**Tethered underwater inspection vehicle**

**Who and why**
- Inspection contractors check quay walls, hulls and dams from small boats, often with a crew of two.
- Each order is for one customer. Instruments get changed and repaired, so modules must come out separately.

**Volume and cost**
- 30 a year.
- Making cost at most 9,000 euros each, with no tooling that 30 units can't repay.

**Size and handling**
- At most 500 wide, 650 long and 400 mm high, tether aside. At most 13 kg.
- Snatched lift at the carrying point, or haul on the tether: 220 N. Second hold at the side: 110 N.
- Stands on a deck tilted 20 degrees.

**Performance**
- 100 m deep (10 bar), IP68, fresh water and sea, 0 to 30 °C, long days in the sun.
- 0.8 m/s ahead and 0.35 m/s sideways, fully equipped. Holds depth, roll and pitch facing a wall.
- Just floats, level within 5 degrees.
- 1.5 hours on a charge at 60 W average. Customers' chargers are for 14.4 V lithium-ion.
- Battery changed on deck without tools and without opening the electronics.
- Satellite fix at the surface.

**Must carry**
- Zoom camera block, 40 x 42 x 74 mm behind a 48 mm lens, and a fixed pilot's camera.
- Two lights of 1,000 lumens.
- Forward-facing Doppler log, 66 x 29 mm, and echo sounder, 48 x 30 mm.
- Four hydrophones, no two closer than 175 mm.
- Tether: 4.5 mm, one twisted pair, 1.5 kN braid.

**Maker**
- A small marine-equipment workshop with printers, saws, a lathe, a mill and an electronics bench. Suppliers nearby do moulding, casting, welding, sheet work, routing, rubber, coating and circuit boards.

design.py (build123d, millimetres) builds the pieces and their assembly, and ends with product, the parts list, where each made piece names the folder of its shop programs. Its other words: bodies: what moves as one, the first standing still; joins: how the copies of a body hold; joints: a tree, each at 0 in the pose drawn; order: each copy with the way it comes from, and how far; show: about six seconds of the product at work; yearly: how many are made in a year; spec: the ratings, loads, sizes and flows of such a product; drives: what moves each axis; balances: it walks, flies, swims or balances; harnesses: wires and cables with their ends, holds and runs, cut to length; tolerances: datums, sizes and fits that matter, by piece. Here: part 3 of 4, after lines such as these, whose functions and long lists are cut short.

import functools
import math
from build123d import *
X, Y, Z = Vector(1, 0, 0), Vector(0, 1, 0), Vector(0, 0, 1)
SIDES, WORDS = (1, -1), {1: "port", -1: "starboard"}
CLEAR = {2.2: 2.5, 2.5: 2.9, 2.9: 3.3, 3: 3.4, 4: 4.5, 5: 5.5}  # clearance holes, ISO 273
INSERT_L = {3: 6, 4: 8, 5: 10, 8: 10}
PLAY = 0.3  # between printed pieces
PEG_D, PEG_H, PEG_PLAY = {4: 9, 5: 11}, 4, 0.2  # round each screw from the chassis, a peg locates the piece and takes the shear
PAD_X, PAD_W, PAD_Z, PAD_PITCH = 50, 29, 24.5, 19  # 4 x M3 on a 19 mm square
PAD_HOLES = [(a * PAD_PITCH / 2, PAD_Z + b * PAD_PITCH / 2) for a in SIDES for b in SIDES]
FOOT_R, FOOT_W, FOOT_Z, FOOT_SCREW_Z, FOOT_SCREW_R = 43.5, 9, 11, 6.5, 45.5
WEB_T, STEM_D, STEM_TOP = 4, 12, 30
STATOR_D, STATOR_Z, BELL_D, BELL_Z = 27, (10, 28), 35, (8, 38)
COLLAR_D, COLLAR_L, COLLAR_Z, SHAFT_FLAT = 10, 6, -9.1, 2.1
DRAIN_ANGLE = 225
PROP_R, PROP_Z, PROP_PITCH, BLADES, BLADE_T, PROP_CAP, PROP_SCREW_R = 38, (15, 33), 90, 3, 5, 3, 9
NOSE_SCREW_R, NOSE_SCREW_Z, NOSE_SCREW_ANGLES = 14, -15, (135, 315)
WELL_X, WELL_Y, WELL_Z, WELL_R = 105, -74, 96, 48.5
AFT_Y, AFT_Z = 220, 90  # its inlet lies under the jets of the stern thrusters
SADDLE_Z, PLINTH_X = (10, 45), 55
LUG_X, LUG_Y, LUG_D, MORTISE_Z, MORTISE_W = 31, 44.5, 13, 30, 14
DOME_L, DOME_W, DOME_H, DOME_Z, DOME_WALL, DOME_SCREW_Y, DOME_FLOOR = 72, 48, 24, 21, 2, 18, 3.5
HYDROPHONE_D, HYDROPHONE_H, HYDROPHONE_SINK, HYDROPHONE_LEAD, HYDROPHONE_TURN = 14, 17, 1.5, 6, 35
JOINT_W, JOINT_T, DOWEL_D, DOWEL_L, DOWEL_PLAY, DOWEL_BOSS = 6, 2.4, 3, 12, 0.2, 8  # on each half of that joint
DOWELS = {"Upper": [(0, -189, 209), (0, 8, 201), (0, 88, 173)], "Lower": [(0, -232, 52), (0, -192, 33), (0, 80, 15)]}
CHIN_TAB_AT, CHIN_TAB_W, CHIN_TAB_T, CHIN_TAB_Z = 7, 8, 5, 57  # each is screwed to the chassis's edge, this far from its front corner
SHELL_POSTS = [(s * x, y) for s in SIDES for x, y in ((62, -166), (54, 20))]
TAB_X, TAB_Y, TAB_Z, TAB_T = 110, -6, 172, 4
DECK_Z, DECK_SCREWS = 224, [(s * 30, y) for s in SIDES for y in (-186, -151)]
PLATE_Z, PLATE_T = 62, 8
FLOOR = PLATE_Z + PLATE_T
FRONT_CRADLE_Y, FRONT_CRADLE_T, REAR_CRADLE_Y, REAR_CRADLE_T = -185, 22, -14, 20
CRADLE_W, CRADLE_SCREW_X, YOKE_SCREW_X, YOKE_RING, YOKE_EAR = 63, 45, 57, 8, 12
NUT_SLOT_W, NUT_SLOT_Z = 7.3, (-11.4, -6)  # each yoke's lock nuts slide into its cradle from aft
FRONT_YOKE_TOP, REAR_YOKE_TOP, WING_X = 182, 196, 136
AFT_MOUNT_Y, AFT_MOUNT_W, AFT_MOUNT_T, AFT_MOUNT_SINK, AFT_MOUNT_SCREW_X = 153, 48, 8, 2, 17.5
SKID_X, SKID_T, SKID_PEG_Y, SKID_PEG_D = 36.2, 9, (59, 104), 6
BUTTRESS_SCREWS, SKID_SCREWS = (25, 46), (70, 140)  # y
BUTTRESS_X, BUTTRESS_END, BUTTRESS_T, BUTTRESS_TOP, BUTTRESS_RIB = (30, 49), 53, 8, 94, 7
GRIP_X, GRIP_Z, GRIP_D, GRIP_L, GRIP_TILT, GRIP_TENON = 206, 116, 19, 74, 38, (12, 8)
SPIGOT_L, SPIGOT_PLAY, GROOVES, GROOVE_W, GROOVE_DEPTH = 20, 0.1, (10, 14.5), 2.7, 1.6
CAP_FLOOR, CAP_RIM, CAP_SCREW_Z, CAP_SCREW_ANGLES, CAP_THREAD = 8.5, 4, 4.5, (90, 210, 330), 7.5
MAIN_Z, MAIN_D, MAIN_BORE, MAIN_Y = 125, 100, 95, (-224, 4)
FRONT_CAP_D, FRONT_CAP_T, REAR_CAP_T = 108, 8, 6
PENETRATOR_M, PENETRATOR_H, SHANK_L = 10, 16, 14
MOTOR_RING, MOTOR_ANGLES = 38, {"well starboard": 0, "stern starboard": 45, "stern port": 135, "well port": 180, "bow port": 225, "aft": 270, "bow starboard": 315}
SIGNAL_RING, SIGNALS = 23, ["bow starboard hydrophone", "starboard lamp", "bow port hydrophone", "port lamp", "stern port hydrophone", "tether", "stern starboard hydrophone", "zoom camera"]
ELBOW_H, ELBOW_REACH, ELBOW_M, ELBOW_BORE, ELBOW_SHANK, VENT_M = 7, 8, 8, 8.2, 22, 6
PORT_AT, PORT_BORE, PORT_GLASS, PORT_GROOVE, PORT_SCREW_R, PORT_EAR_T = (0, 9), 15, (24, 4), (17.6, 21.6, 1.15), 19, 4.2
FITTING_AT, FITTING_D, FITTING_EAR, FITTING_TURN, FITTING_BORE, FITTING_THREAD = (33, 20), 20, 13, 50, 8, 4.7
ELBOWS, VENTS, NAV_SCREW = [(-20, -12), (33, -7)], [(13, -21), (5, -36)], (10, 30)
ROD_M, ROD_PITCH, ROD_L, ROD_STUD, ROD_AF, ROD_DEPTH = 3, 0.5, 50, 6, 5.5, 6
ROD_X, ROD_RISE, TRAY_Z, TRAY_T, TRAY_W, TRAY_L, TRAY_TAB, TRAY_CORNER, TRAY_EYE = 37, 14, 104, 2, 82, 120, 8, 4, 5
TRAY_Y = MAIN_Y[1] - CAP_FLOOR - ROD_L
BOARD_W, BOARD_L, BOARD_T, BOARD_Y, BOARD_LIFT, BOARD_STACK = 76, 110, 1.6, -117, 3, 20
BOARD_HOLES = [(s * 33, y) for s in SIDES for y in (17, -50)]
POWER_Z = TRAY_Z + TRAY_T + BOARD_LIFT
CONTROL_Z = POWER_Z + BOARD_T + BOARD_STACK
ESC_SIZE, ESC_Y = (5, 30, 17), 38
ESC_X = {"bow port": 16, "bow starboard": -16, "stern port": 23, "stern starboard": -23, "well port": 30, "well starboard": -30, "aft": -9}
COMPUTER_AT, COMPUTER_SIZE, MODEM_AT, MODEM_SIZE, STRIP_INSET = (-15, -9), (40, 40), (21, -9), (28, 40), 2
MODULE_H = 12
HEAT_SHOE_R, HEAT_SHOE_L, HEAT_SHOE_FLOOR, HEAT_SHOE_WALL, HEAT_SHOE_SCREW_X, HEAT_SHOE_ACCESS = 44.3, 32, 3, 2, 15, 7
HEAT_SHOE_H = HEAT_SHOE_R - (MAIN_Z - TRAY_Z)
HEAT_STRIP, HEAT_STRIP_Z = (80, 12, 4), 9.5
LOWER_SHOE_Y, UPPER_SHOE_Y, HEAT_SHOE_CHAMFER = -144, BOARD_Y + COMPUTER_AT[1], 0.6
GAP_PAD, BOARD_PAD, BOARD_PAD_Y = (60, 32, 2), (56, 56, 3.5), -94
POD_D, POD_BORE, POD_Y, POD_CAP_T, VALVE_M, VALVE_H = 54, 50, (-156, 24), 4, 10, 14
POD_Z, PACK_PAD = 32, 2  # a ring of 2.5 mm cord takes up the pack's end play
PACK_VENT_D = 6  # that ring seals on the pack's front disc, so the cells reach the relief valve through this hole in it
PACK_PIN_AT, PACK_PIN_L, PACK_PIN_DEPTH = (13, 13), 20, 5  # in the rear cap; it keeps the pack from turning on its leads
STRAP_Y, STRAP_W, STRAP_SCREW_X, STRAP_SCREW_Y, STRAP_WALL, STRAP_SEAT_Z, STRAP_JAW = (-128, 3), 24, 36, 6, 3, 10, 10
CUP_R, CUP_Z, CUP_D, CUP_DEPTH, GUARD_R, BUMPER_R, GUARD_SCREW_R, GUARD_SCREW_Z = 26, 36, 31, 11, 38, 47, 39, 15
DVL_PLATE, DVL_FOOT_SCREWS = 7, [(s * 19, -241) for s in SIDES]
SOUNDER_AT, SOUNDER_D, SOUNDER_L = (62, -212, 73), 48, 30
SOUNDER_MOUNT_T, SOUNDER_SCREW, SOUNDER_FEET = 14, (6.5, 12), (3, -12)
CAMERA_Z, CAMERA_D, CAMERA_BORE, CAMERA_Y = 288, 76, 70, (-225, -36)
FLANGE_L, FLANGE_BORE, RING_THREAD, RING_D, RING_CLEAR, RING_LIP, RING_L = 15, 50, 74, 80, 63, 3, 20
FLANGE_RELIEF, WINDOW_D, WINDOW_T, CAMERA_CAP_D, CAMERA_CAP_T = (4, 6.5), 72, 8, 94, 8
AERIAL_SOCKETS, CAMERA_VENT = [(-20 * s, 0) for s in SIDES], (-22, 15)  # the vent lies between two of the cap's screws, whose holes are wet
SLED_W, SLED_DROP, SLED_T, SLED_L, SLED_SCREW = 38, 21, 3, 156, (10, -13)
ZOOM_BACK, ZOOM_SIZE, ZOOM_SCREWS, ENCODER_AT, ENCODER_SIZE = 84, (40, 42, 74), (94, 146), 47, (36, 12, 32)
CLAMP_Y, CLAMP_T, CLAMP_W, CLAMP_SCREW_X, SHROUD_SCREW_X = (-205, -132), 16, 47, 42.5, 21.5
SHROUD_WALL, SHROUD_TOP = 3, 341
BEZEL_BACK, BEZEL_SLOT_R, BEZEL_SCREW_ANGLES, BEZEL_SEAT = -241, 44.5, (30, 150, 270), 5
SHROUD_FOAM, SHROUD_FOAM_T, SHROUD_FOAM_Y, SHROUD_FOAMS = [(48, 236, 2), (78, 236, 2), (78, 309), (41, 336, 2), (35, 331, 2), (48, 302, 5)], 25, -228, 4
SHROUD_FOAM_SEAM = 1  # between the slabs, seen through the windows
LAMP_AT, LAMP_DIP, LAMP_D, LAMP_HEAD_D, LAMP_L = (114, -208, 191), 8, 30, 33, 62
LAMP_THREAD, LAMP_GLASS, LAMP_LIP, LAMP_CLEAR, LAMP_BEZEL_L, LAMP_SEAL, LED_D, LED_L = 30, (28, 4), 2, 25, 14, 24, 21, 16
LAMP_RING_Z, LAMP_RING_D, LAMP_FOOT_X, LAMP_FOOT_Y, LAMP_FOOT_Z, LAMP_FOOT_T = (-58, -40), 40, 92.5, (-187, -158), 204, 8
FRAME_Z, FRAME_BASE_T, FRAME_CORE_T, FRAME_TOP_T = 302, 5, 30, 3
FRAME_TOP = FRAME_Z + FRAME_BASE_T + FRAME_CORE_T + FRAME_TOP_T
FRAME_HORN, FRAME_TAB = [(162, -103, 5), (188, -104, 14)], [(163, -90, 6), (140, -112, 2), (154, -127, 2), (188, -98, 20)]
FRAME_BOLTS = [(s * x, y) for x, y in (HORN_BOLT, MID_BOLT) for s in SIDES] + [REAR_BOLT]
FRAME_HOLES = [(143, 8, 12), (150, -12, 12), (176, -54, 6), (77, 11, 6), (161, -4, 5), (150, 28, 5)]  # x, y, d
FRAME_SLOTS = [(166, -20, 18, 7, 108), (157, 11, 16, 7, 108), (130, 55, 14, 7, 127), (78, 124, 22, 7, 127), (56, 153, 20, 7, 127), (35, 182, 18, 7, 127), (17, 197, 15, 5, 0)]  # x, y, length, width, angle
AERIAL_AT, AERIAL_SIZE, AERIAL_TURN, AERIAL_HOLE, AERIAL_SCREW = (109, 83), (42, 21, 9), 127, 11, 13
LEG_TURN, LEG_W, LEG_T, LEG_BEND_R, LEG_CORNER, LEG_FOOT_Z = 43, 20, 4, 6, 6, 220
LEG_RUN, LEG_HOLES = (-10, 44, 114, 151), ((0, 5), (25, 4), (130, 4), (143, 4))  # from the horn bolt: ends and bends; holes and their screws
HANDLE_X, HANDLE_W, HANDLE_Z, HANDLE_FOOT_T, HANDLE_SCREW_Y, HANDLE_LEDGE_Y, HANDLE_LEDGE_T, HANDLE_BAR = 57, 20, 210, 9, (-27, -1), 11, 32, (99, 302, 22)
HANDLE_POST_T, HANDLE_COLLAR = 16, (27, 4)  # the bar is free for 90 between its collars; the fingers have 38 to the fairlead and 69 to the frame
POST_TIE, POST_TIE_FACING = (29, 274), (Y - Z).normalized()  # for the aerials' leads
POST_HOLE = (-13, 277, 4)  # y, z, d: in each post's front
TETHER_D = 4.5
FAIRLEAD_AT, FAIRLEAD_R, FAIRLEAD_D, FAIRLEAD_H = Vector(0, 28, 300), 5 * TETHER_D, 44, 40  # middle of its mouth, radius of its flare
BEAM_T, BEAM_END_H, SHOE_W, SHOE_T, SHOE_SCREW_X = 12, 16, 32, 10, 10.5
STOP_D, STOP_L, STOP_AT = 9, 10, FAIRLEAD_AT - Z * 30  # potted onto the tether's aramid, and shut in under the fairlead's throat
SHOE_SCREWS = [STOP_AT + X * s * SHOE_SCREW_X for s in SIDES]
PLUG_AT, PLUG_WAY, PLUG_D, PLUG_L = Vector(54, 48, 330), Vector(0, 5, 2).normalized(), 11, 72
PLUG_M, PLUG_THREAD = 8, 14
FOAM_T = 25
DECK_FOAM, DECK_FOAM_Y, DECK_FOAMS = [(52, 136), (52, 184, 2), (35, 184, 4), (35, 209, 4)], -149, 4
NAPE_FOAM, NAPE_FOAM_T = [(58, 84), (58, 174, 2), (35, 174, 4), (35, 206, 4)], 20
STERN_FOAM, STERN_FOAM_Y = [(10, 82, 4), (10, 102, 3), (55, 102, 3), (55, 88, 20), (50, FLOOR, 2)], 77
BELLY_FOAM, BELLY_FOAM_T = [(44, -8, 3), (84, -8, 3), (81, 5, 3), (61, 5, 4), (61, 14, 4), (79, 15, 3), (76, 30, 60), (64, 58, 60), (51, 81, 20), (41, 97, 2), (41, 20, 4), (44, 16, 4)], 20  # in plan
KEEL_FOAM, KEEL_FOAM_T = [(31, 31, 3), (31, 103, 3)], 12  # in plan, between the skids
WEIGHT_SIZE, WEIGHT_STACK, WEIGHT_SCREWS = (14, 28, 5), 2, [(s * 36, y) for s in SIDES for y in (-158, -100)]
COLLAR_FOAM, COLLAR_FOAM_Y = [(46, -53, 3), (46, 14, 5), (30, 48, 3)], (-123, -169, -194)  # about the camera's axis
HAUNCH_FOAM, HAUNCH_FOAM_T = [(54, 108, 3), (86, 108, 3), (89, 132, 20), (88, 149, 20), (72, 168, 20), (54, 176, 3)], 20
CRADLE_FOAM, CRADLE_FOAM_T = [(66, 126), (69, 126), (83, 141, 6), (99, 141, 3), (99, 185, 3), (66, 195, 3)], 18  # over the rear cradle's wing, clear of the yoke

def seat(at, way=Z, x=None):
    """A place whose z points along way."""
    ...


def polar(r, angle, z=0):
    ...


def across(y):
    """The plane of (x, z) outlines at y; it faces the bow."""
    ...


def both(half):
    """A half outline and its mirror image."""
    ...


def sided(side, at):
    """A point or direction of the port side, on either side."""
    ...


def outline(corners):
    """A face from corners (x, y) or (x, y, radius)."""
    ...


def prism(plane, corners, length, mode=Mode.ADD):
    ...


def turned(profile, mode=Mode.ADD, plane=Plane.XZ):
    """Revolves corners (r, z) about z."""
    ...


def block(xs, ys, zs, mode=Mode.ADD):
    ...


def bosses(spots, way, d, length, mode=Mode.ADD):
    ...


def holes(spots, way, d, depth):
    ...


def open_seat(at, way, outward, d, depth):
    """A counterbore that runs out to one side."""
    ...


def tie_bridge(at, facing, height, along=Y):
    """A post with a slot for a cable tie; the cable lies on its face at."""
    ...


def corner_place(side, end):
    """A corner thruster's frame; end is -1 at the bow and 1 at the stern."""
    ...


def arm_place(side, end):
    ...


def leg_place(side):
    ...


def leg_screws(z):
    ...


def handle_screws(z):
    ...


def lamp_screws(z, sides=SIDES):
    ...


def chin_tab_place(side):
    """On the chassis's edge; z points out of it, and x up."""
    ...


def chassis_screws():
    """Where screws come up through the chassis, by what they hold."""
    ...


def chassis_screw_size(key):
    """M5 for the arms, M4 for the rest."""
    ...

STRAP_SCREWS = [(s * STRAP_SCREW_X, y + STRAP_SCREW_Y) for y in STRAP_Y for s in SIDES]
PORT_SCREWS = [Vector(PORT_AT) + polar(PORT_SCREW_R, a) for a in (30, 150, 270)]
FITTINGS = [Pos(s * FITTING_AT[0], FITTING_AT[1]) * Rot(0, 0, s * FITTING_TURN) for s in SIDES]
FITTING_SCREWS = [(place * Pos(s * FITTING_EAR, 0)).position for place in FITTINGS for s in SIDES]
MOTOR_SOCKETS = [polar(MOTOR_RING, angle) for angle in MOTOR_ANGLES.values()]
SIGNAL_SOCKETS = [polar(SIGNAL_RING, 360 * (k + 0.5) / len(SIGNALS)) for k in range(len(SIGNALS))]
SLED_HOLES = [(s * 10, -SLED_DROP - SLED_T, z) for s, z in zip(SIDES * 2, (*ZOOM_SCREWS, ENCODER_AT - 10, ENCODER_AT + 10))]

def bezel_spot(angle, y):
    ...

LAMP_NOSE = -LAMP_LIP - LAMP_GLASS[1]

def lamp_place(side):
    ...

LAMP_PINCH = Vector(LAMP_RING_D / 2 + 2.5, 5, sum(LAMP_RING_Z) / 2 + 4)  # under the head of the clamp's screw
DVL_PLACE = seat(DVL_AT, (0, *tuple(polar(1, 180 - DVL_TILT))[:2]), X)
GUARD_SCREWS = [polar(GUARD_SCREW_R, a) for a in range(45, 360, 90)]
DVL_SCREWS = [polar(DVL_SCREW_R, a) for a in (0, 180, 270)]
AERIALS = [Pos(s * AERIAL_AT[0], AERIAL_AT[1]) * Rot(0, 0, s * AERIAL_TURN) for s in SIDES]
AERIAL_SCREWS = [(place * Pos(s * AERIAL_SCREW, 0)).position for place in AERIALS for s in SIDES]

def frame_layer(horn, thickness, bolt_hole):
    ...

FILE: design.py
def make_frame_top():
    with BuildPart() as plate:
        frame_layer(FRAME_HORN, FRAME_TOP_T, CLEAR[5])
        holes(AERIAL_SCREWS, Z, CLEAR[3], FRAME_TOP_T)
        for x, y, d in FRAME_HOLES[2:]:
            holes([(s * x, y) for s in SIDES], Z, d, FRAME_TOP_T)
        with BuildSketch():
            for x, y, length, width, angle in FRAME_SLOTS:
                with Locations(*(Pos(s * x, y) * Rot(0, 0, s * angle) for s in SIDES)):
                    RectangleRounded(length, width, 2.2)
            with Locations((0, 178)):
                RectangleRounded(46, 5, 2.2)
        extrude(amount=FRAME_TOP_T, mode=Mode.SUBTRACT)
    return plate.part


LEG_DROP = FRAME_Z - LEG_T - LEG_FOOT_Z
LEG_SLOPE = math.degrees(math.atan2(LEG_DROP, LEG_RUN[2] - LEG_RUN[1]))


def make_leg():
    """Cranked flat bar; its underside at the horn bolt is the origin."""
    start, knee, ankle, toe = LEG_RUN
    mitre = LEG_T * math.tan(math.radians(LEG_SLOPE / 2))
    with BuildPart() as leg:
        prism(across(LEG_W / 2), [(start, 0), (knee, 0, LEG_BEND_R), (ankle, -LEG_DROP, LEG_BEND_R + LEG_T), (toe, -LEG_DROP), (toe, LEG_T - LEG_DROP),
                                  (ankle + mitre, LEG_T - LEG_DROP, LEG_BEND_R), (knee + mitre, LEG_T, LEG_BEND_R + LEG_T), (start, LEG_T)], LEG_W)
        fillet(leg.edges().filter_by(Axis.Z), LEG_CORNER)
        for run, size in LEG_HOLES:
            holes([(run, 0, LEG_T)], -Z, CLEAR[size], 2 * LEG_DROP)
    return leg.part


def fairlead_bell(at):
    r, neck = FAIRLEAD_D / 2, SHOE_T - 1
    turned([(0, 0), (r, 0), (r, -4), (neck, neck - r - 4), (0, neck - r - 4)], plane=Plane(origin=at, x_dir=X, z_dir=-Y))


def fairlead_bore(at):
    """Flare, throat, the stop's pocket and an eased exit for the slack end."""
    r, pocket, stop, half = (TETHER_D + PLAY) / 2, (STOP_D + PLAY) / 2, STOP_AT.Z - FAIRLEAD_AT.Z, (STOP_L + PLAY) / 2
    turned([(0, 1), (FAIRLEAD_D, 1), (FAIRLEAD_D, 0), (r, 0, FAIRLEAD_R), (r, stop + half), (pocket, stop + half), (pocket, stop - half), (r, stop - half),
            (r, 3 - FAIRLEAD_H), (r + 1, -FAIRLEAD_H), (0, -FAIRLEAD_H)], Mode.SUBTRACT, Plane(origin=at, x_dir=X, z_dir=-Y))


def make_handle():
    """Carrying handle on two posts. They prop the frame's cross bar, and carry the tether's connector and, on a beam of its own, its fairlead."""
    (bar_y, bar_z, bar_d), (collar_d, collar_l), inside = HANDLE_BAR, HANDLE_COLLAR, HANDLE_X - HANDLE_POST_T / 2
    post = [(-21, HANDLE_Z), (-7, HANDLE_Z), (-7, 226, 4), (4, 234, 6), (8, 262, 20), (30, 283, 20), (bar_y + 15, bar_z - 15, 14), (bar_y + 15, bar_z + 16, 14), (24, FRAME_Z + 9, 4), (22, FRAME_Z),
            (0, FRAME_Z), (-24, 256, 20), (-24, 230, 4), (-21, 224, 4)]
    _, y, top = FAIRLEAD_AT
    with BuildPart() as handle:
        fairlead_bell(FAIRLEAD_AT)
        split(bisect_by=across(y), keep=Keep.BOTTOM)
        prism(across(y + BEAM_T), both([(SHOE_W / 2, top - FAIRLEAD_H, 5), (inside, top - BEAM_END_H), (inside + 6, top - BEAM_END_H + 4), (inside + 6, top)]), BEAM_T)
        fairlead_bore(FAIRLEAD_AT)
        holes(SHOE_SCREWS, Y, CLEAR[4], BEAM_T)
        with BuildSketch(Plane.XY.offset(HANDLE_Z)):
            with Locations(*((s * HANDLE_X, REAR_CRADLE_Y) for s in SIDES)):
                RectangleRounded(HANDLE_W, 38, 5)
        extrude(amount=HANDLE_FOOT_T)
        for s in SIDES:
            prism(Plane.YZ.offset(s * HANDLE_X - HANDLE_POST_T / 2), post, HANDLE_POST_T)
            tie_bridge((s * HANDLE_X, *POST_TIE), POST_TIE_FACING, 8, X)
            bosses([(s * inside, bar_y, bar_z)], -X * s, collar_d, collar_l)
        bosses([(-HANDLE_X, bar_y, bar_z)], X, bar_d, 2 * HANDLE_X)
        holes([(s * HANDLE_X, POST_HOLE[0] - 3, POST_HOLE[1]) for s in SIDES], Y, POST_HOLE[2], 8)
        ear, r = Plane(origin=PLUG_AT + PLUG_WAY * PLUG_THREAD, x_dir=X, z_dir=-PLUG_WAY), inside + HANDLE_POST_T - PLUG_AT.X
        prism(ear, [(r, -28), (r, r, 10), (-r, r, 10), (-r, -8, 10), (r - HANDLE_POST_T, -17), (r - HANDLE_POST_T, -28)], PLUG_THREAD - 2)
        holes([PLUG_AT], PLUG_WAY, PLUG_M + 1, PLUG_THREAD)
        holes(handle_screws(HANDLE_Z), Z, CLEAR[4], HANDLE_FOOT_T)
        holes(handle_screws(HANDLE_Z + HANDLE_FOOT_T), Z, 8, 100)
        for s in SIDES:
            open_seat((s * HANDLE_X, HANDLE_SCREW_Y[1], FRAME_Z - 16), Z, -Y, 8, 20)
        ledges = [Vector(s * HANDLE_X, HANDLE_LEDGE_Y, FRAME_Z - HANDLE_LEDGE_T) for s in SIDES]
        holes(ledges, Z, CLEAR[4], HANDLE_LEDGE_T)
        for at in ledges:
            open_seat(at, -Z, Y, 8, 40)
    return handle.part


def make_tether_shoe():
    """The fairlead's front half. It shuts the tether's stop in, so that the aramid carries the pull, and the cores and the connector none."""
    with BuildPart() as shoe:
        fairlead_bell(Vector())
        split(bisect_by=across(0))
        prism(across(0), both([(SHOE_W / 2, -FAIRLEAD_H, 5), (SHOE_W / 2, -4)]), SHOE_T)
        fairlead_bore(Vector())
        holes([p - FAIRLEAD_AT for p in SHOE_SCREWS], -Y, 5, SHOE_T)
    return shoe.part


# ---------------------------------------------------------------- bought parts

def sleeve(d, bore, length):
    with BuildPart() as part:
        turned([(bore / 2, 0), (d / 2, 0), (d / 2, length), (bore / 2, length)])
    return part.part


def hexagon(flats, z, height, mode=Mode.ADD):
    prism(Plane.XY.offset(z), [tuple(polar(flats / math.sqrt(3), a))[:2] for a in range(0, 360, 60)], height, mode)


def cap_screw(d, length):
    head, key = {2.5: (4.5, 2), 3: (5.5, 2.5), 4: (7, 3), 5: (8.5, 4)}[d]
    with BuildPart() as screw:  # ISO 4762
        turned([(0, -length), (d / 2, -length), (d / 2, 0), (head / 2, 0), (head / 2, 0.9 * d), (head / 2 - 0.1 * d, d), (0, d)])
        hexagon(key, 0.45 * d, d, Mode.SUBTRACT)
    return screw.part


def button_screw(d, length):
    with BuildPart() as screw:  # ISO 7380
        turned([(0, -length), (d / 2, -length), (d / 2, 0), (0.95 * d, 0), (0.95 * d, 0.12 * d), (0.55 * d, 0.55 * d), (0, 0.55 * d)])
        hexagon({3: 2, 4: 2.5}[d], 0.2 * d, d, Mode.SUBTRACT)
    return screw.part


def tapping_screw(d, length):
    with BuildPart() as screw:
        turned([(0, -length), (0.1 * d, -length), (d / 2, 0.8 * d - length), (d / 2, 0), (0.95 * d, 0), (0.95 * d, 0.83 * d, 0.35 * d), (0, 0.83 * d)])
        for a, b in ((0.45 * d, 0.1 * d), (0.1 * d, 0.45 * d)):
            block((-a, a), (-b, b), (0.4 * d, d), Mode.SUBTRACT)
    return screw.part


def make_set_screw():
    with BuildPart() as screw:  # ISO 4026 M3 x 3
        turned([(0, -3), (1.15, -3), (1.5, -2.65), (1.5, 0), (0, 0)])
        hexagon(1.5, -1.2, 2, Mode.SUBTRACT)
    return screw.part


def dowel_pin(length):
    with BuildPart() as pin:  # ISO 2338
        bosses([(0, 0, 0)], Z, DOWEL_D, length)
        chamfer(pin.edges().filter_by(GeomType.CIRCLE), 0.3)
    return pin.part


def lock_nut(d):
    flats, body, height = {4: (7, 3.2, 5), 5: (8, 4.7, 6.2)}[d]
    with BuildPart() as nut:  # ISO 10511
        hexagon(flats, 0, body)
        bosses([(0, 0, 0)], Z, flats - 0.7, height)
        holes([(0, 0, 0)], Z, d, height)
    return nut.part


def insert(d):
    return sleeve(d + 1, d, -INSERT_L[d])


def o_ring(bore, cord):
    with BuildPart() as ring:
        Torus((bore + cord) / 2, cord / 2)
    return ring.part


def make_penetrator():
    """Comes potted onto its cable, whose jacket runs into the cup."""
    with BuildPart() as part:
        hexagon(16, 0, 5)
        turned([(0, -SHANK_L), (PENETRATOR_M / 2, -SHANK_L), (PENETRATOR_M / 2, 0), (6, 0), (6, PENETRATOR_H - 1), (5, PENETRATOR_H), (0, PENETRATOR_H)])
    return part.part

def bulkhead_socket(size, flats, height, shank=SHANK_L):
    """Its O-ring lies in the hexagon's underside; the keyed contacts aren't drawn."""
    r = flats / 2 - 1
    with BuildPart() as part:
        hexagon(flats, 0, 5)
        turned([(0, -shank), (size / 2 - 0.7, -shank), (size / 2, 0.7 - shank), (size / 2, 0), (r, 0), (r, height - 0.5), (r - 0.5, height), (0, height)])
    return part.part


def make_elbow_penetrator():
    """Aimed in a plain hole, then drawn onto its seal by a nut inside."""
    with BuildPart() as part:
        turned([(0, -ELBOW_SHANK), (ELBOW_M / 2, -ELBOW_SHANK), (ELBOW_M / 2, 0), (6.5, 0), (6.5, ELBOW_H + 5, 1.5), (0, ELBOW_H + 5)])
        bosses([(0, 0, ELBOW_H)], X, 6, ELBOW_REACH)
    return part.part


def make_elbow_nut():
    with BuildPart() as nut:  # ISO 4035 M8 x 1
        hexagon(13, 0, 4)
        holes([(0, 0, 0)], Z, ELBOW_M, 4)
    return nut.part


def make_lamp_gland():
    with BuildPart() as part:
        hexagon(16, 0, 4)
        turned([(0, -10), (PENETRATOR_M / 2, -10), (PENETRATOR_M / 2, 0), (6, 0), (6, 8, 2), (0, 8)])
        holes([(0, 0, -10)], Z, 4.4, 20)
    return part.part


def make_vent_plug():
    with BuildPart() as plug:
        turned([(0, -9), (VENT_M / 2, -9), (VENT_M / 2, 0), (5, 0), (5, 7, 1), (0, 7)])
        hexagon(4, 3, 4, Mode.SUBTRACT)
    return plug.part


def make_relief_valve():
    with BuildPart() as valve:
        add(bulkhead_socket(VALVE_M, 16, VALVE_H, POD_CAP_T + CAP_FLOOR))
        holes([polar(4, angle, VALVE_H) for angle in range(0, 360, 90)], -Z, 2.5, 3)
    return valve.part


def make_thumb_screw():
    with BuildPart() as screw:
        turned([(0, -60), (2, -60), (2, 0), (5, 0), (5, 2), (7.5, 2), (7.5, 8, 1), (0, 8)])
        holes([polar(8, angle) for angle in range(15, 360, 30)], Z, 2, 8)
    return screw.part


def gap_pad(size, screws=()):
    w, length, t = size
    with BuildPart() as pad:
        block((-w / 2, w / 2), (-length / 2, length / 2), (0, t))
        for x in screws:
            holes([(x, 0, 0)], Z, 4, t)
    return pad.part


def make_heat_strip():
    """At its free thickness, bent round a heat shoe; z is the tube's axis. The round shoulders lead it into the bore."""
    (length, w, t), r = HEAT_STRIP, HEAT_SHOE_R
    arc = math.degrees(length / r)
    with BuildPart() as strip:
        revolve(Plane.XZ.rotated((0, 0, 90 - arc / 2)) * outline([(r, -w / 2), (r + t, -w / 2, 2), (r + t, w / 2, 2), (r, w / 2)]), Axis.Z, arc)
    return strip.part


def make_bow_fitting():
    """Potted unit with two ears, and a sealed stem through the cap."""
    with BuildPart() as part:
        with BuildSketch():
            SlotCenterToCenter(2 * FITTING_EAR, 6)
        extrude(amount=2)
        stem = FITTING_BORE / 2 - 0.05
        turned([(0, -17), (stem, -17), (stem, 0), (FITTING_D / 2, 0), (FITTING_D / 2, 5, 1), (7.5, 5), (7, 3.5), (5, 3.5), (4.5, 5.5), (0, 6)])
        holes([(s * FITTING_EAR, 0, 0) for s in SIDES], Z, CLEAR[2.5], 2)
    return part.part


def make_navigation_camera():
    """Its front lies on the floor of the front cap, with the lens behind the port."""
    ears = [(s * NAV_SCREW[0], NAV_SCREW[1] - PORT_AT[1], 0) for s in SIDES]
    with BuildPart() as camera:
        block((-14, 14), (-13, 15), (-10, 0))
        block((-14, 14), (15, 25), (-2, 0))
        turned([(0, 0), (7, 0), (7, 15.5), (5.5, 15.5), (4, 14), (0, 15)])
        holes(ears, -Z, CLEAR[2.5], 2)
    return camera.part


def make_tray_rod():
    up, down = (Align.CENTER, Align.CENTER, Align.MIN), (Align.CENTER, Align.CENTER, Align.MAX)
    with BuildPart() as standoff:
        Cylinder(0.59 * ROD_AF, ROD_L, align=up)
        chamfer(standoff.edges().filter_by(GeomType.CIRCLE), 0.08 * ROD_AF)
        with BuildSketch():
            RegularPolygon(ROD_AF / 2, 6, major_radius=False, rotation=30)
        extrude(amount=ROD_L, mode=Mode.INTERSECT)
        with Locations((0, 0, ROD_L)):
            Cylinder(ROD_M / 2, ROD_DEPTH, align=down, mode=Mode.SUBTRACT)
        Cylinder(ROD_M / 2 - 0.65 * ROD_PITCH, 1.5 * ROD_PITCH, align=down)  # undercut
        with Locations((0, 0, -1.5 * ROD_PITCH)):
            Cylinder(ROD_M / 2, ROD_STUD - 1.5 * ROD_PITCH, align=down)  # stud
        chamfer(standoff.edges().group_by(Axis.Z)[0], 0.6 * ROD_PITCH)
    return standoff.part


def make_speed_controller():
    t, length, height = ESC_SIZE
    with BuildPart() as module:
        block((-t / 2, t / 2), (-length / 2, length / 2), (2.5, height))
        block((-1.25, 1.25), (-12.7, 12.7), (0, 2.5))
    return module.part


COMPUTER_SCREW, MODEM_SCREW = (-HEAT_SHOE_SCREW_X - COMPUTER_AT[0], 0, MODULE_H), (HEAT_SHOE_SCREW_X - MODEM_AT[0], 0, MODULE_H)


def plug_in_module(size, screw):
    """A small board on two pin strips, with a tapped heat spreader."""
    w, length = size[0] / 2, size[1] / 2
    with BuildPart() as module:
        block((-w, w), (-length, length), (5, 6.6))
        block((5 - w, w - 5), (4 - length, length - 4), (6.6, MODULE_H))
        holes([screw], -Z, 3, 5)
        for s in SIDES:
            block((s * (w - STRIP_INSET - 1.25), s * (w - STRIP_INSET + 1.25)), (-15.2, 15.2), (0, 5))
    return module.part


def make_battery():
    """Eight 18650 cells, four abreast, between two end discs; the rear one is the protection board."""
    length = POD_Y[1] - POD_Y[0] - 2 * SPIGOT_L - PACK_PAD
    with BuildPart() as pack:
        bosses([polar(13.2, a, 4) for a in range(45, 360, 90)], Z, 18.4, length - 8)
        bosses([(0, 0, 0), (0, 0, length - 5)], Z, POD_BORE - 2, 5)
        holes([(PACK_PIN_AT[0], -PACK_PIN_AT[1], 0)], Z, DOWEL_D + PLAY, 4)
        holes([(0, 0, length)], -Z, PACK_VENT_D, 5)
    return pack.part


def make_zoom_block():
    w, h, length = ZOOM_SIZE
    front = ZOOM_BACK + length + 35
    with BuildPart() as camera:
        block((-w / 2, w / 2), (-h / 2, h / 2), (ZOOM_BACK, ZOOM_BACK + length))
        steps = [p for k, r in enumerate((22, 18.5, 15, 11)) for p in ((r, front - 2 * k), (r - 1, front - 2 * k - 2))]
        turned([(0, ZOOM_BACK + length), (24, ZOOM_BACK + length), (24, front), *steps, (7, front - 8), (4, front - 6, 6), (0, front - 6)])
        holes([(x, -SLED_DROP, z) for x, _, z in SLED_HOLES[:2]], Y, 3, 7)
    return camera.part


def make_video_encoder():
    w, h, length = ENCODER_SIZE
    with BuildPart() as module:
        block((-w / 2, w / 2), (-SLED_DROP, h - SLED_DROP), (ENCODER_AT - length / 2, ENCODER_AT + length / 2))
        holes([(x, -SLED_DROP, z) for x, _, z in SLED_HOLES[2:]], Y, 3, 7)
    return module.part


def make_led_module():
    with BuildPart() as module:
        turned([(0, 0), (LED_D / 2 - 0.1, 0), (LED_D / 2 - 0.1, LED_L - 0.5), (LED_D / 2 - 1, LED_L - 0.5), (3, LED_L - 5), (2, LED_L - 5), (1.5, LED_L - 3.5), (0, LED_L - 3)])
    return module.part


def make_aerial():
    length, width, height = AERIAL_SIZE
    with BuildPart() as aerial:
        with BuildSketch():
            RectangleRounded(length, width, 7)
        extrude(amount=height)
        fillet(aerial.edges().group_by(Axis.Z)[-1], 6)
        holes([(s * AERIAL_SCREW, 0, 0) for s in SIDES], Z, 3, 6)
    return aerial.part


def make_tether_connector():
    r = PLUG_D / 2
    with BuildPart() as connector:
        turned([(0, 0), (PLUG_M / 2 - 1, 0), (PLUG_M / 2, 1), (PLUG_M / 2, PLUG_THREAD), (r + 2, PLUG_THREAD), (r + 2, 30), (r, 31), (r, PLUG_L - 18), (3.2, PLUG_L), (0, PLUG_L)])
    return connector.part


# ---------------------------------------------------------------- places, joins and the order of assembly

# Inserts are knurled and melted in: their "press" is a heat-set fit
# Wet screws in aluminium go in with PTFE jointing paste, which keeps the sea out of their threads; the others, but for those with lock nuts and the thumb screws,
# get a plastic-safe locking varnish. O-rings go in greased.
PLACES, JOINS, ORDER, ROTORS, THRUSTERS, BULKHEADS = {}, [], [], {}, {}, {}


def point(place, *at):
    return (place * Pos(*at)).position


def heading(place, way):
    return point(place, Vector(way)) - place.position


def fit(piece, place):
    """One more copy of the piece; gives its name."""
    PLACES.setdefault(piece, []).append(place)
    return f"{piece}-{len(PLACES[piece])}"


def put(steps, piece, place, way=None, travel=40, join=None):
    """A copy that comes in from way, or else down its own z axis; join: (the other copy, how)."""
    name = fit(piece, place)
    steps.append({"put": [name], "from": heading(place, Z) if way is None else way, "travel": travel} if steps else {"put": [name]})
    if join:
        JOINS.append([name, *join])
    return name


def put_group(steps, name, own, way, travel):
    steps.append({"group": name, "steps": own})
    steps.append({"put": ["@" + name], "from": way, "travel": travel})


def fasten(steps, piece, spots, way, frame=Pos(), travel=30):
    """Like parts that all come in from way, given in frame."""
    names = [fit(piece, frame * seat(at, way)) for at in spots]
    steps.append({"put": names, "from": heading(frame, way), "travel": travel})
    return names


def inserts(steps, size, host, spots, way, frame=Pos(), travel=12):
    JOINS.extend([name, host, "press"] for name in fasten(steps, f"Insert M{size}", spots, way, frame, travel))


def thruster(name, place, hand, lead):
    """The steps that build one thruster; its lead leaves lead degrees round from the pad."""
    motor, tail = place * Rot(0, 0, lead), heading(place, Z)
    spin = motor * Rot(0, 0, DRAIN_ANGLE)
    core, steps = [], []
    base = put(core, "Motor base", motor)
    put(core, "Bush", motor * Pos(0, 0, STEM_TOP), join=(base, "press"))
    put(core, "Bush", motor * seat((0, 0, -WEB_T / 2), -Z), join=(base, "press"))
    stator, rotor = fit("Stator", motor), fit("Rotor", spin)
    core.append({"put": [stator, rotor], "from": tail, "travel": 60})
    JOINS.append([stator, base, "glue"])
    ROTORS[name] = [rotor, put(core, "Shaft collar", spin * Pos(0, 0, COLLAR_Z), -tail),
                    *fasten(core, "Set screw M3x3", [(SHAFT_FLAT + 3, 0, COLLAR_Z + COLLAR_L / 2)], X, spin),
                    put(core, "Right propeller" if hand > 0 else "Left propeller", spin),
                    *fasten(core, "Button screw M3x8", [(s * PROP_SCREW_R, 0, BELL_Z[1] + PROP_CAP) for s in SIDES], Z, spin)]
    duct = put(steps, "Duct", place)
    inserts(steps, 3, duct, [(PAD_X, y, z) for y, z in PAD_HOLES], X, place)
    put_group(steps, name + " core", core, -tail, 60)
    for angle in range(0, 360, 90):
        fasten(steps, "Tapping screw 2.2x6.5", [polar(FOOT_SCREW_R, angle, FOOT_SCREW_Z)], polar(1, angle), place)
    put(steps, "Nose cone", motor, -tail)
    fasten(steps, "Tapping screw 2.9x13", [polar(NOSE_SCREW_R, a, NOSE_SCREW_Z) for a in NOSE_SCREW_ANGLES], -Z, motor)
    THRUSTERS[name] = {"place": motor, "stator": stator, "rotor": rotor, "hand": hand}
    return steps


def pad_screws(steps, piece, place, grip):
    fasten(steps, piece, [(PAD_X + grip, y, z) for y, z in PAD_HOLES], X, place)


def sealed_cap(steps, piece, place, bore):
    name = put(steps, piece, place)
    for z in GROOVES:
        put(steps, f"O-ring {bore - 3.5}x2", place * Pos(0, 0, -z - GROOVE_W / 2), heading(place, -Z))
    return name


def cap_screws(steps, place, d):
    for angle in CAP_SCREW_ANGLES:
        fasten(steps, "Button screw M3x8", [polar(d / 2, angle, -CAP_SCREW_Z)], polar(1, angle), place)


def cap_places(span, z, x=X):
    return seat((0, span[0], z), -Y, x), seat((0, span[1], z), Y, -x)


FRONT_CAP, REAR_CAP = cap_places(MAIN_Y, MAIN_Z)
POD_FRONT, POD_REAR = cap_places(POD_Y, POD_Z, -X)
CAMERA_FRONT, CAMERA_REAR = cap_places(CAMERA_Y, CAMERA_Z)
BOW_FACE = FRONT_CAP * Pos(0, 0, FRONT_CAP_T)
ELBOW_PLACES = [BOW_FACE * Pos(*at) * Rot(0, 0, turn) for at, turn in zip(ELBOWS, (170, 10))]
SLED_PLACE = seat((0, CAMERA_Y[1] - CAP_FLOOR, CAMERA_Z), -Y, X)
SOUNDER_PLACE = seat(SOUNDER_AT, -Y, X)
CORNERS = {"bow port": (1, -1), "bow starboard": (-1, -1), "stern port": (1, 1), "stern starboard": (-1, 1)}
SADDLES = {"bow port": "Right saddle", "bow starboard": "Lugged saddle", "stern port": "Left saddle", "stern starboard": "Right saddle"}


def heat_shoe(steps, place, screw):
    shoe = put(steps, "Heat shoe", place, heading(place, Y))
    fasten(steps, screw, [(s * HEAT_SHOE_SCREW_X, HEAT_SHOE_FLOOR, 0) for s in SIDES], Y, place, 35)
    for s in SIDES:
        put(steps, "Heat strip", place * Pos(0, HEAT_SHOE_H - HEAT_SHOE_R, s * HEAT_STRIP_Z), heading(place, Y), join=(shoe, "glue"))


def main_housing():
    stack, drawer, bow, steps = [], [], [], []

    def posts(z):
        return [(x, BOARD_Y + y, z) for x, y in BOARD_HOLES]

    sealed_cap(drawer, "Rear cap", REAR_CAP, MAIN_BORE)
    for name, at in zip(("battery", *SIGNALS, *MOTOR_ANGLES), (Vector(), *SIGNAL_SOCKETS, *MOTOR_SOCKETS)):
        piece = "Motor socket" if name in MOTOR_ANGLES else "Pod socket" if name == "battery" else "Signal socket" if "hydrophone" in name else "Pigtail penetrator"
        place = REAR_CAP * Pos(at + Z * REAR_CAP_T)
        BULKHEADS[name] = piece, put(drawer, piece, place), place
    fasten(drawer, "Tray rod", [(s * ROD_X, ROD_RISE, -CAP_FLOOR) for s in SIDES], -Z, REAR_CAP)
    tray = put(drawer, "Tray", Pos(0, TRAY_Y, TRAY_Z), -Y)
    fasten(drawer, "Button screw M3x6", [(s * ROD_X, TRAY_Y - TRAY_T, MAIN_Z + ROD_RISE) for s in SIDES], -Y)
    heat_shoe(drawer, seat((0, LOWER_SHOE_Y, TRAY_Z), Y, X), "Button screw M3x6")
    power = put(stack, "Power board", Pos(0, BOARD_Y, POWER_Z))
    for x in ESC_X.values():
        put(stack, "Speed controller", Pos(x, BOARD_Y + ESC_Y, POWER_Z + BOARD_T), join=(power, "solder"))
    fasten(drawer, "Board spacer", posts(TRAY_Z + TRAY_T), Z)
    put(drawer, "Board pad", Pos(0, BOARD_PAD_Y, TRAY_Z + TRAY_T), join=(tray, "glue"))
    put_group(drawer, "power stage", stack, Z, 60)
    fasten(drawer, "Button screw M3x12", posts(TRAY_Z), -Z)
    fasten(drawer, "Board pillar", posts(POWER_Z + BOARD_T), Z)
    brain = []
    control = put(brain, "Control board", Pos(0, BOARD_Y, CONTROL_Z))
    for piece, (x, y) in (("Computer", COMPUTER_AT), ("Tether modem", MODEM_AT)):
        put(brain, piece, Pos(x, BOARD_Y + y, CONTROL_Z + BOARD_T), join=(control, "solder"))
    put(brain, "Gap pad", Pos(0, UPPER_SHOE_Y, CONTROL_Z + BOARD_T + MODULE_H))
    heat_shoe(brain, seat((0, UPPER_SHOE_Y, 2 * MAIN_Z - TRAY_Z), -Y, X), "Button screw M3x8")
    put_group(drawer, "control stage", brain, Z, 60)
    fasten(drawer, "Button screw M3x8", posts(CONTROL_Z + BOARD_T), Z)

    sealed_cap(bow, "Front cap", FRONT_CAP, MAIN_BORE)
    for place in ELBOW_PLACES:
        put(bow, "Elbow penetrator", place)
    fasten(bow, "Thin nut M8x1", [(x, y, -CAP_FLOOR) for x, y in ELBOWS], -Z, FRONT_CAP)
    fasten(bow, "Vent plug", VENTS, Z, BOW_FACE)
    put(bow, "O-ring 18x1.5", BOW_FACE * Pos(*PORT_AT, -PORT_GROOVE[2] / 2))
    put(bow, "Port glass", BOW_FACE * Pos(*PORT_AT))
    put(bow, "Port bezel", BOW_FACE * Pos(*PORT_AT))
    for piece, place in zip(("Depth sensor", "Status lamp"), FITTINGS):
        put(bow, piece, BOW_FACE * place)
    fasten(bow, "Cap screw M2.5x8", [p + Z * PORT_EAR_T for p in PORT_SCREWS], Z, BOW_FACE)
    fasten(bow, "Cap screw M2.5x6", [p + Z * 2 for p in FITTING_SCREWS], Z, BOW_FACE)
    put(bow, "Navigation camera", FRONT_CAP * Pos(*PORT_AT, -CAP_FLOOR), Y)
    fasten(bow, "Cap screw M2.5x6", [(s * NAV_SCREW[0], NAV_SCREW[1], -CAP_FLOOR - 2) for s in SIDES], -Z, FRONT_CAP)

    put(steps, "Main tube", seat((0, MAIN_Y[1], MAIN_Z), -Y, X))
    put_group(steps, "electronics", drawer, Y, 200)
    cap_screws(steps, REAR_CAP, MAIN_D)
    put_group(steps, "bow cap", bow, -Y, 45)
    cap_screws(steps, FRONT_CAP, MAIN_D)
    return steps


def battery_pod():
    cells, lid, steps = [], [], []
    rear = sealed_cap(cells, "Pod rear cap", POD_REAR, POD_BORE)
    put(cells, "Dowel pin 3x20", POD_REAR * seat((*PACK_PIN_AT, PACK_PIN_DEPTH - CAP_FLOOR), -Z), join=(rear, "press"))
    put(cells, "Pod socket", POD_REAR * Pos(0, 0, POD_CAP_T))
    put(cells, "Battery", seat((0, POD_Y[1] - SPIGOT_L, POD_Z), -Y, X))
    sealed_cap(lid, "Pod front cap", POD_FRONT, POD_BORE)
    put(lid, "Relief valve", POD_FRONT * Pos(0, 0, POD_CAP_T))
    pod = put(steps, "Pod tube", seat((0, POD_Y[1], POD_Z), -Y, -X))
    for y, way in zip(STRAP_Y, (-Y, Y)):
        strap = put(steps, "Pod strap", Pos(0, y, 0), way, 50, (pod, "clamp"))
        inserts(steps, 4, strap, [(STRAP_SCREW_X, y - STRAP_SCREW_Y, POD_Z + STRAP_JAW)], Z, travel=35)
        fasten(steps, "Cap screw M4x20", [(STRAP_SCREW_X, y - STRAP_SCREW_Y, POD_Z - STRAP_JAW)], -Z, travel=50)
    put_group(steps, "cells", cells, Y, 180)
    cap_screws(steps, POD_REAR, POD_D)
    put(steps, "O-ring 45x2.5", POD_FRONT * Pos(0, 0, -SPIGOT_L - PACK_PAD / 2))
    put_group(steps, "pod lid", lid, -Y, 40)
    cap_screws(steps, POD_FRONT, POD_D)
    return steps


def zoom_camera():
    works, window, steps = [], [], []
    sealed_cap(works, "Camera cap", CAMERA_REAR, CAMERA_BORE)
    put(works, "Penetrator", CAMERA_REAR * Pos(0, 0, CAMERA_CAP_T))
    fasten(works, "Aerial socket", [(x, y, CAMERA_CAP_T) for x, y in AERIAL_SOCKETS], Z, CAMERA_REAR)
    put(works, "Vent plug", CAMERA_REAR * Pos(*CAMERA_VENT, CAMERA_CAP_T))
    put(works, "Sled", SLED_PLACE)
    fasten(works, "Button screw M3x10", [(s * SLED_SCREW[0], SLED_SCREW[1], 5) for s in SIDES], Z, SLED_PLACE)
    put(works, "Zoom block", SLED_PLACE, Z)
    put(works, "Video encoder", SLED_PLACE, Z)
    fasten(works, "Button screw M3x8", SLED_HOLES, -Y, SLED_PLACE)
    sealed_cap(window, "Window flange", CAMERA_FRONT, CAMERA_BORE)
    put(window, "O-ring 66x2", CAMERA_FRONT * Pos(0, 0, FLANGE_L - GROOVE_DEPTH / 2))
    put(window, "Camera window", CAMERA_FRONT * Pos(0, 0, FLANGE_L))
    put(window, "Camera ring", CAMERA_FRONT * Pos(0, 0, FLANGE_L + WINDOW_T + RING_LIP))
    barrel = put(steps, "Camera tube", seat((0, CAMERA_Y[1], CAMERA_Z), -Y, X))
    for y in COLLAR_FOAM_Y:
        put(steps, "Collar foam", Pos(0, 0, CAMERA_Z) * foam_place(1, y), -Y, 135, (barrel, "glue"))
    put_group(steps, "camera works", works, Y, 220)
    cap_screws(steps, CAMERA_REAR, CAMERA_D)
    put_group(steps, "camera front", window, -Y, 50)
    cap_screws(steps, CAMERA_FRONT, CAMERA_D)
    return steps


def corner_drive(name):
    """A corner thruster with its saddle, hydrophone and dome."""
    side, end = CORNERS[name]
    place = corner_place(side, end)
    steps = thruster(name, place, side * end, -90 * side * end)
    hood = put(steps, SADDLES[name], place, Z)
    inserts(steps, 4, hood, [(LUG_X, -side * end * LUG_Y, SADDLE_Z[0])], -Z, place)
    if SADDLES[name] == "Lugged saddle":
        spare = [(LUG_X, side * end * LUG_Y, SADDLE_Z[1])]
        inserts(steps, 4, hood, spare, Z, place)
        fasten(steps, "Button screw M4x8", spare, Z, place)
    pad_screws(steps, "Button screw M3x10", place, PLINTH_X - PAD_X)
    put(steps, "Hydrophone", place * seat((PLINTH_X - HYDROPHONE_SINK, 0, PAD_Z), X), join=(hood, "glue"))
    put(steps, "Dome", place * seat((PLINTH_X, 0, DOME_Z), X, Z))
    fasten(steps, "Tapping screw 2.9x9.5", [(PLINTH_X + DOME_FLOOR, s * DOME_SCREW_Y, PAD_Z) for s in SIDES], X, place)
    return steps


def lamp(side):
    place, steps = lamp_place(side), []
    body = put(steps, "Lamp body", place)
    put(steps, "Lamp gland", place * seat((0, 0, -LAMP_L), -Z))
    put(steps, "LED module", place * Pos(0, 0, LAMP_NOSE - LED_L), join=(body, "glue"))
    put(steps, "O-ring 24x1.5", place * Pos(0, 0, LAMP_NOSE - 0.6))
    put(steps, "Lamp glass", place * Pos(0, 0, LAMP_NOSE))
    put(steps, "Lamp bezel", place)
    return steps, body


def on_chassis(piece, place, key):
    """Starts a group with a piece that is screwed to the chassis from below."""
    steps = []
    name = put(steps, piece, place)
    inserts(steps, chassis_screw_size(key), name, [(x, y, FLOOR - PEG_H) for x, y in chassis_screws()[key]], -Z)
    return steps, name


def bolt_down(group, steps, key):
    put_group(ORDER, group, steps, Z, 120)
    spots = [Vector(x, y, PLATE_Z) for x, y in chassis_screws()[key]]
    if chassis_screw_size(key) == 5:
        fasten(ORDER, "Washer M5", spots, -Z)
        fasten(ORDER, "Cap screw M5x16", [p - Z for p in spots], -Z)
    else:
        fasten(ORDER, "Button screw M4x12", spots, -Z)


def yoke_nuts(steps, y):
    for s in SIDES:
        put(steps, "Lock nut M4", seat((s * YOKE_SCREW_X, y, MAIN_Z + NUT_SLOT_Z[1]), -Z, Y), Y, 20)


def bonded_shell(level):
    """The steps that pin and bond a shell's halves, and the halves by their sides."""
    steps = []
    port = put(steps, f"{level} port shell", Pos())
    JOINS.extend([pin, port, "glue"] for pin in fasten(steps, "Dowel pin 3x12", [Vector(at) + X * DOWEL_L / 2 for at in DOWELS[level]], -X))
    return steps, {1: port, -1: put(steps, f"{level} starboard shell", Pos(), -X, 20, (port, "glue"))}


def foam_place(side, y, thickness=FOAM_T):
    """A slab that reaches aft from y."""
    return seat((0, y + thickness * (side > 0), 0), -Y * side, X * side)


def build_chassis():
    chassis = put(ORDER, "Chassis", Pos(0, 0, PLATE_Z))
    inserts(ORDER, 4, chassis, [(x, y, FLOOR) for x, y in STRAP_SCREWS + WEIGHT_SCREWS], Z)
    steps, front = on_chassis("Front cradle", Pos(0, FRONT_CRADLE_Y, MAIN_Z), "front")
    yoke_nuts(steps, FRONT_CRADLE_Y)
    bolt_down("front cradle", steps, "front")

    steps, rear = on_chassis("Rear cradle", Pos(0, REAR_CRADLE_Y, MAIN_Z), "rear")
    yoke_nuts(steps, REAR_CRADLE_Y)
    inserts(steps, 4, rear, [(s * TAB_X, TAB_Y, TAB_Z) for s in SIDES], Z)
    inserts(steps, 5, rear, [(WING_X - GRIP_TENON[1] - 0.5, REAR_CRADLE_Y, GRIP_Z)], X)
    for name, side in (("well port", 1), ("well starboard", -1)):
        place = seat((side * WELL_X, WELL_Y, WELL_Z), Z, Y)
        put_group(steps, name + " thruster", thruster(name, place, side, 0), -Y, 40)
        pad_screws(steps, "Cap screw M3x25", place, REAR_CRADLE_T)
    put(steps, "Grip", Pos(WING_X, REAR_CRADLE_Y, GRIP_Z), X)
    fasten(steps, "Cap screw M5x70", [(WING_X + 52, REAR_CRADLE_Y, GRIP_Z)], X, travel=100)
    bolt_down("wing", steps, "rear")

    steps, _ = on_chassis("Aft mount", Pos(0, AFT_MOUNT_Y, FLOOR), "aft")
    place = seat((0, AFT_Y, AFT_Z), -Z, -Y)
    put_group(steps, "aft thruster", thruster("aft", place, 1, 0), Y, 40)
    pad_screws(steps, "Button screw M3x12", place, AFT_MOUNT_T - AFT_MOUNT_SINK)
    bolt_down("tail", steps, "aft")

    for name, (side, end) in CORNERS.items():
        steps, _ = on_chassis("Bow arm" if end < 0 else "Stern arm", arm_place(side, end), (side, end))
        bolt_down(name + " arm", steps, (side, end))

    steps, bracket = on_chassis("Log bracket", DVL_PLACE, "dvl")
    inserts(steps, 3, bracket, GUARD_SCREWS, Z, DVL_PLACE)
    put(steps, "Velocity log", DVL_PLACE)
    fasten(steps, "Button screw M3x12", [p - Z * DVL_PLATE for p in DVL_SCREWS], -Z, DVL_PLACE)
    put(steps, "Log guard", DVL_PLACE)
    fasten(steps, "Cap screw M3x20", [p + Z * GUARD_SCREW_Z for p in GUARD_SCREWS], Z, DVL_PLACE)
    bolt_down("velocity log", steps, "dvl")

    steps, _ = on_chassis("Sounder mount", Pos(*SOUNDER_AT[:2], FLOOR), "sounder")
    put(steps, "Echo sounder", SOUNDER_PLACE)
    fasten(steps, "Button screw M3x20", [(s * SOUNDER_SCREW[0], SOUNDER_SCREW[1], -SOUNDER_MOUNT_T) for s in SIDES], -Z, SOUNDER_PLACE)
    bolt_down("sounder", steps, "sounder")

    for s in SIDES:
        steps = []
        skid = put(steps, "Skid", Pos(s * SKID_X, 0, 0))
        inserts(steps, 4, skid, [(s * SKID_X, y, PLATE_Z) for y in BUTTRESS_SCREWS + SKID_SCREWS], Z)
        put_group(ORDER, WORDS[s] + " skid", steps, -Z, 40)
        fasten(ORDER, "Cap screw M4x25", [(s * SKID_X, y, FLOOR + BUTTRESS_T) for y in BUTTRESS_SCREWS], Z)
        fasten(ORDER, "Button screw M4x16", [(s * SKID_X, y, FLOOR) for y in SKID_SCREWS], Z)
    put(ORDER, "Keel foam", Pos(0, 0, PLATE_Z - KEEL_FOAM_T), -Z, join=(chassis, "glue"))
    for s in SIDES:
        put(ORDER, "Belly foam", seat((0, 0, PLATE_Z - BELLY_FOAM_T * (s > 0)), Z * s, X * s), -Z, join=(chassis, "glue"))
    put(ORDER, "Stern foam", foam_place(1, STERN_FOAM_Y), Z, 60, (chassis, "glue"))
    steps, halves = bonded_shell("Lower")
    for s, half in halves.items():
        inserts(steps, 4, half, [(x, y, PLATE_Z) for x, y in SHELL_POSTS if s * x > 0], Z)
    put_group(ORDER, "belly", steps, -Z, 140)
    fasten(ORDER, "Button screw M4x16", [(x, y, FLOOR) for x, y in SHELL_POSTS], Z)
    for s in SIDES:
        fasten(ORDER, "Tapping screw 2.9x13", [Z * CHIN_TAB_T], Z, chin_tab_place(s))

    for name, (side, end) in CORNERS.items():
        put_group(ORDER, name + " thruster", corner_drive(name), heading(arm_place(side, end), -X), 60)
        fasten(ORDER, "Cap screw M4x35", [(LUG_X, -side * end * LUG_Y, SADDLE_Z[1])], Z, corner_place(side, end), 37)

    put_group(ORDER, "main housing", main_housing(), Z, 130)
    for piece, half, y, screws in (("Front yoke", front, FRONT_CRADLE_Y, leg_screws(FRONT_YOKE_TOP)), ("Rear yoke", rear, REAR_CRADLE_Y, handle_screws(REAR_YOKE_TOP))):
        name = put(ORDER, piece, Pos(0, y, MAIN_Z), travel=70, join=("Main tube-1", "clamp"))
        JOINS.append([half, "Main tube-1", "clamp"])
        fasten(ORDER, "Cap screw M4x25", [(s * YOKE_SCREW_X, y, MAIN_Z + YOKE_EAR) for s in SIDES], Z, travel=90)
        inserts(ORDER, 4, name, screws, Z)


def fit_lamps(deck):
    """On the bench, where their leads are tied under the upturned shell."""
    for side, word in WORDS.items():
        place, (steps, body) = lamp_place(side), lamp(side)
        pinch = sided(side, LAMP_PINCH)
        clamp = put(steps, word.capitalize() + " lamp clamp", Pos(side * LAMP_FOOT_X, LAMP_FOOT_Y[0], LAMP_FOOT_Z), heading(place, -Z), 70, (body, "clamp"))
        inserts(steps, 3, clamp, [pinch - Y * 14], -Y, place)
        fasten(steps, "Cap screw M3x14", [pinch], Y, place)
        put_group(deck, word + " lamp", steps, Z, 60)
        fasten(deck, "Cap screw M3x14", lamp_screws(LAMP_FOOT_Z + LAMP_FOOT_T, [side]), Z)

def close_shell():
    last = put(ORDER, "Shoulder foam", foam_place(1, DECK_FOAM_Y - FOAM_T), Z, 130, ("Front yoke-1", "glue"))
    for k in range(DECK_FOAMS):
        last = put(ORDER, "Deck foam", foam_place(1, DECK_FOAM_Y + k * FOAM_T), Z, 100, (last, "glue"))
    put(ORDER, "Nape foam", foam_place(1, DECK_FOAM_Y + DECK_FOAMS * FOAM_T, NAPE_FOAM_T), Z, 100, (last, "glue"))
    for s in SIDES:
        y = REAR_CRADLE_Y + REAR_CRADLE_T / 2
        flank = put(ORDER, "Flank foam", foam_place(s, y), Y, 12, ("Rear cradle-1", "glue"))
        ORDER[-1] = {"put": [flank], "path": [[0, 10, 0], [0, 0, 110]]}
        quarter = put(ORDER, "Quarter foam", foam_place(s, y + FOAM_T), Z, 100, (flank, "glue"))
        put(ORDER, "Haunch foam", foam_place(s, y + 2 * FOAM_T, HAUNCH_FOAM_T), Z, 100, (quarter, "glue"))
        put(ORDER, "Cradle foam", foam_place(s, y - CRADLE_FOAM_T, CRADLE_FOAM_T), Z, 100, (flank, "glue"))
    steps, halves = bonded_shell("Upper")
    for s, half in halves.items():
        inserts(steps, 4, half, [(x, y, DECK_Z) for x, y in DECK_SCREWS if s * x > 0], Z)
        inserts(steps, 3, half, lamp_screws(LAMP_FOOT_Z, [s]), Z)
    fit_lamps(steps)
    put_group(ORDER, "deck", steps, Z, 160)
    fasten(ORDER, "Cap screw M4x12", [(s * TAB_X, TAB_Y, TAB_Z + TAB_T) for s in SIDES], Z)


def fit_deck_gear():
    for side in SIDES:
        put(ORDER, "Leg", leg_place(side))
    fasten(ORDER, "Cap screw M4x50", leg_screws(LEG_FOOT_Z + LEG_T), Z, travel=55)
    steps = []
    handle = put(steps, "Handle", Pos())
    inserts(steps, PLUG_M, handle, [PLUG_AT + PLUG_WAY * PLUG_THREAD], PLUG_WAY)
    put_group(ORDER, "carrying handle", steps, Z, 40)
    fasten(ORDER, "Cap screw M4x30", handle_screws(HANDLE_Z + HANDLE_FOOT_T), Z, travel=130)
    put(ORDER, "Tether connector", seat(PLUG_AT, PLUG_WAY))

    stand = put(ORDER, "Camera cradle", Pos(0, sum(CLAMP_Y) / 2, DECK_Z))
    fasten(ORDER, "Cap screw M4x12", [(x, y, DECK_Z + 5) for x, y in DECK_SCREWS], Z)
    put_group(ORDER, "zoom camera", zoom_camera(), Z, 100)
    JOINS.append([stand, "Camera tube-1", "clamp"])
    for y in CLAMP_Y:
        clamp = put(ORDER, "Camera clamp", Pos(0, y, CAMERA_Z), travel=60, join=("Camera tube-1", "clamp"))
        fasten(ORDER, "Tapping screw 2.9x19", [(s * CLAMP_SCREW_X, y, CAMERA_Z + 10) for s in SIDES], Z, travel=60)
        inserts(ORDER, 4, clamp, [(s * SHROUD_SCREW_X, y, SHROUD_TOP - SHROUD_WALL) for s in SIDES], Z)
    steps = []
    shroud = put(steps, "Shroud", Pos())
    for s in SIDES:
        for k in range(SHROUD_FOAMS):
            put(steps, "Shroud foam", foam_place(s, SHROUD_FOAM_Y + k * (SHROUD_FOAM_T + SHROUD_FOAM_SEAM), SHROUD_FOAM_T), -Z, 120, (shroud, "glue"))
    put(steps, "Bezel", seat((0, BEZEL_BACK, CAMERA_Z), -Y, X))
    fasten(steps, "Tapping screw 2.2x9.5", [bezel_spot(a, BEZEL_BACK - BEZEL_SEAT) for a in BEZEL_SCREW_ANGLES], -Y)
    put_group(ORDER, "shroud", steps, -Y, 210)
    fasten(ORDER, "Cap screw M4x10", [(s * SHROUD_SCREW_X, y, SHROUD_TOP) for s in SIDES for y in CLAMP_Y], Z)


def fit_frame():
    """Both plates are bonded to the float, and carry its bending as a sandwich."""
    core = FRAME_Z + FRAME_BASE_T
    tabs = [point(leg_place(s), LEG_HOLES[1][0], 0, 0) for s in SIDES]
    base = put(ORDER, "Frame base", Pos(0, 0, FRAME_Z), travel=60)
    inserts(ORDER, 4, base, [(s * HANDLE_X, HANDLE_LEDGE_Y, FRAME_Z + INSERT_L[4]) for s in SIDES], Z)
    fasten(ORDER, "Cap screw M4x40", [(s * HANDLE_X, HANDLE_LEDGE_Y, FRAME_Z - HANDLE_LEDGE_T) for s in SIDES], -Z, travel=45)
    fasten(ORDER, "Button screw M4x16", [(p.X, p.Y, core) for p in tabs], Z)
    fasten(ORDER, "Lock nut M4", tabs, -Z, travel=12)
    foam = put(ORDER, "Frame float", Pos(0, 0, core), travel=60, join=(base, "glue"))
    fasten(ORDER, "Frame sleeve", [(x, y, core) for x, y in FRAME_BOLTS], Z, travel=40)
    steps = []
    put(steps, "Frame top", Pos(0, 0, FRAME_TOP - FRAME_TOP_T), join=(foam, "glue"))
    for piece, place in zip(("Satellite aerial", "Radio aerial"), AERIALS):
        put(steps, piece, Pos(0, 0, FRAME_TOP) * place)
    fasten(steps, "Button screw M3x8", [p + Z * (FRAME_TOP - FRAME_TOP_T) for p in AERIAL_SCREWS], -Z)
    put_group(ORDER, "frame lid", steps, Z, 40)
    fasten(ORDER, "Washer M5", [(x, y, FRAME_TOP) for x, y in FRAME_BOLTS], Z)
    horns, mids, rear = FRAME_BOLTS[:2], FRAME_BOLTS[2:4], FRAME_BOLTS[4:]
    fasten(ORDER, "Cap screw M5x50", [(x, y, FRAME_TOP + 1) for x, y in horns + rear], Z, travel=60)
    fasten(ORDER, "Cap screw M5x70", [(x, y, FRAME_TOP + 1) for x, y in mids], Z, travel=80)
    fasten(ORDER, "Trim post", [(x, y, FRAME_Z) for x, y in mids], -Z, travel=35)
    fasten(ORDER, "Washer M5", [(x, y, FRAME_Z) for x, y in rear], -Z, travel=15)
    fasten(ORDER, "Lock nut M5", [(x, y, FRAME_Z - drop) for spots, drop in ((horns, LEG_T), (mids, 20), (rear, 1)) for x, y in spots], -Z, travel=15)


def anchor_tether():
    """Stop and shoe come up in front of the cross beam, and go back into place."""
    steps, way_in = [], [[0, -6, 0], [0, 0, -45]]
    ORDER.append({"put": [fit("Tether stop", Pos(STOP_AT - Z * STOP_L / 2))], "path": way_in})
    shoe = put(steps, "Tether shoe", Pos(FAIRLEAD_AT))
    inserts(steps, 4, shoe, SHOE_SCREWS, Y)
    ORDER.extend([{"group": "tether shoe", "steps": steps}, {"put": ["@tether shoe"], "path": [*way_in, [0, 100, 0]]}])
    fasten(ORDER, "Cap screw M4x20", [p + Y * BEAM_T for p in SHOE_SCREWS], Y)
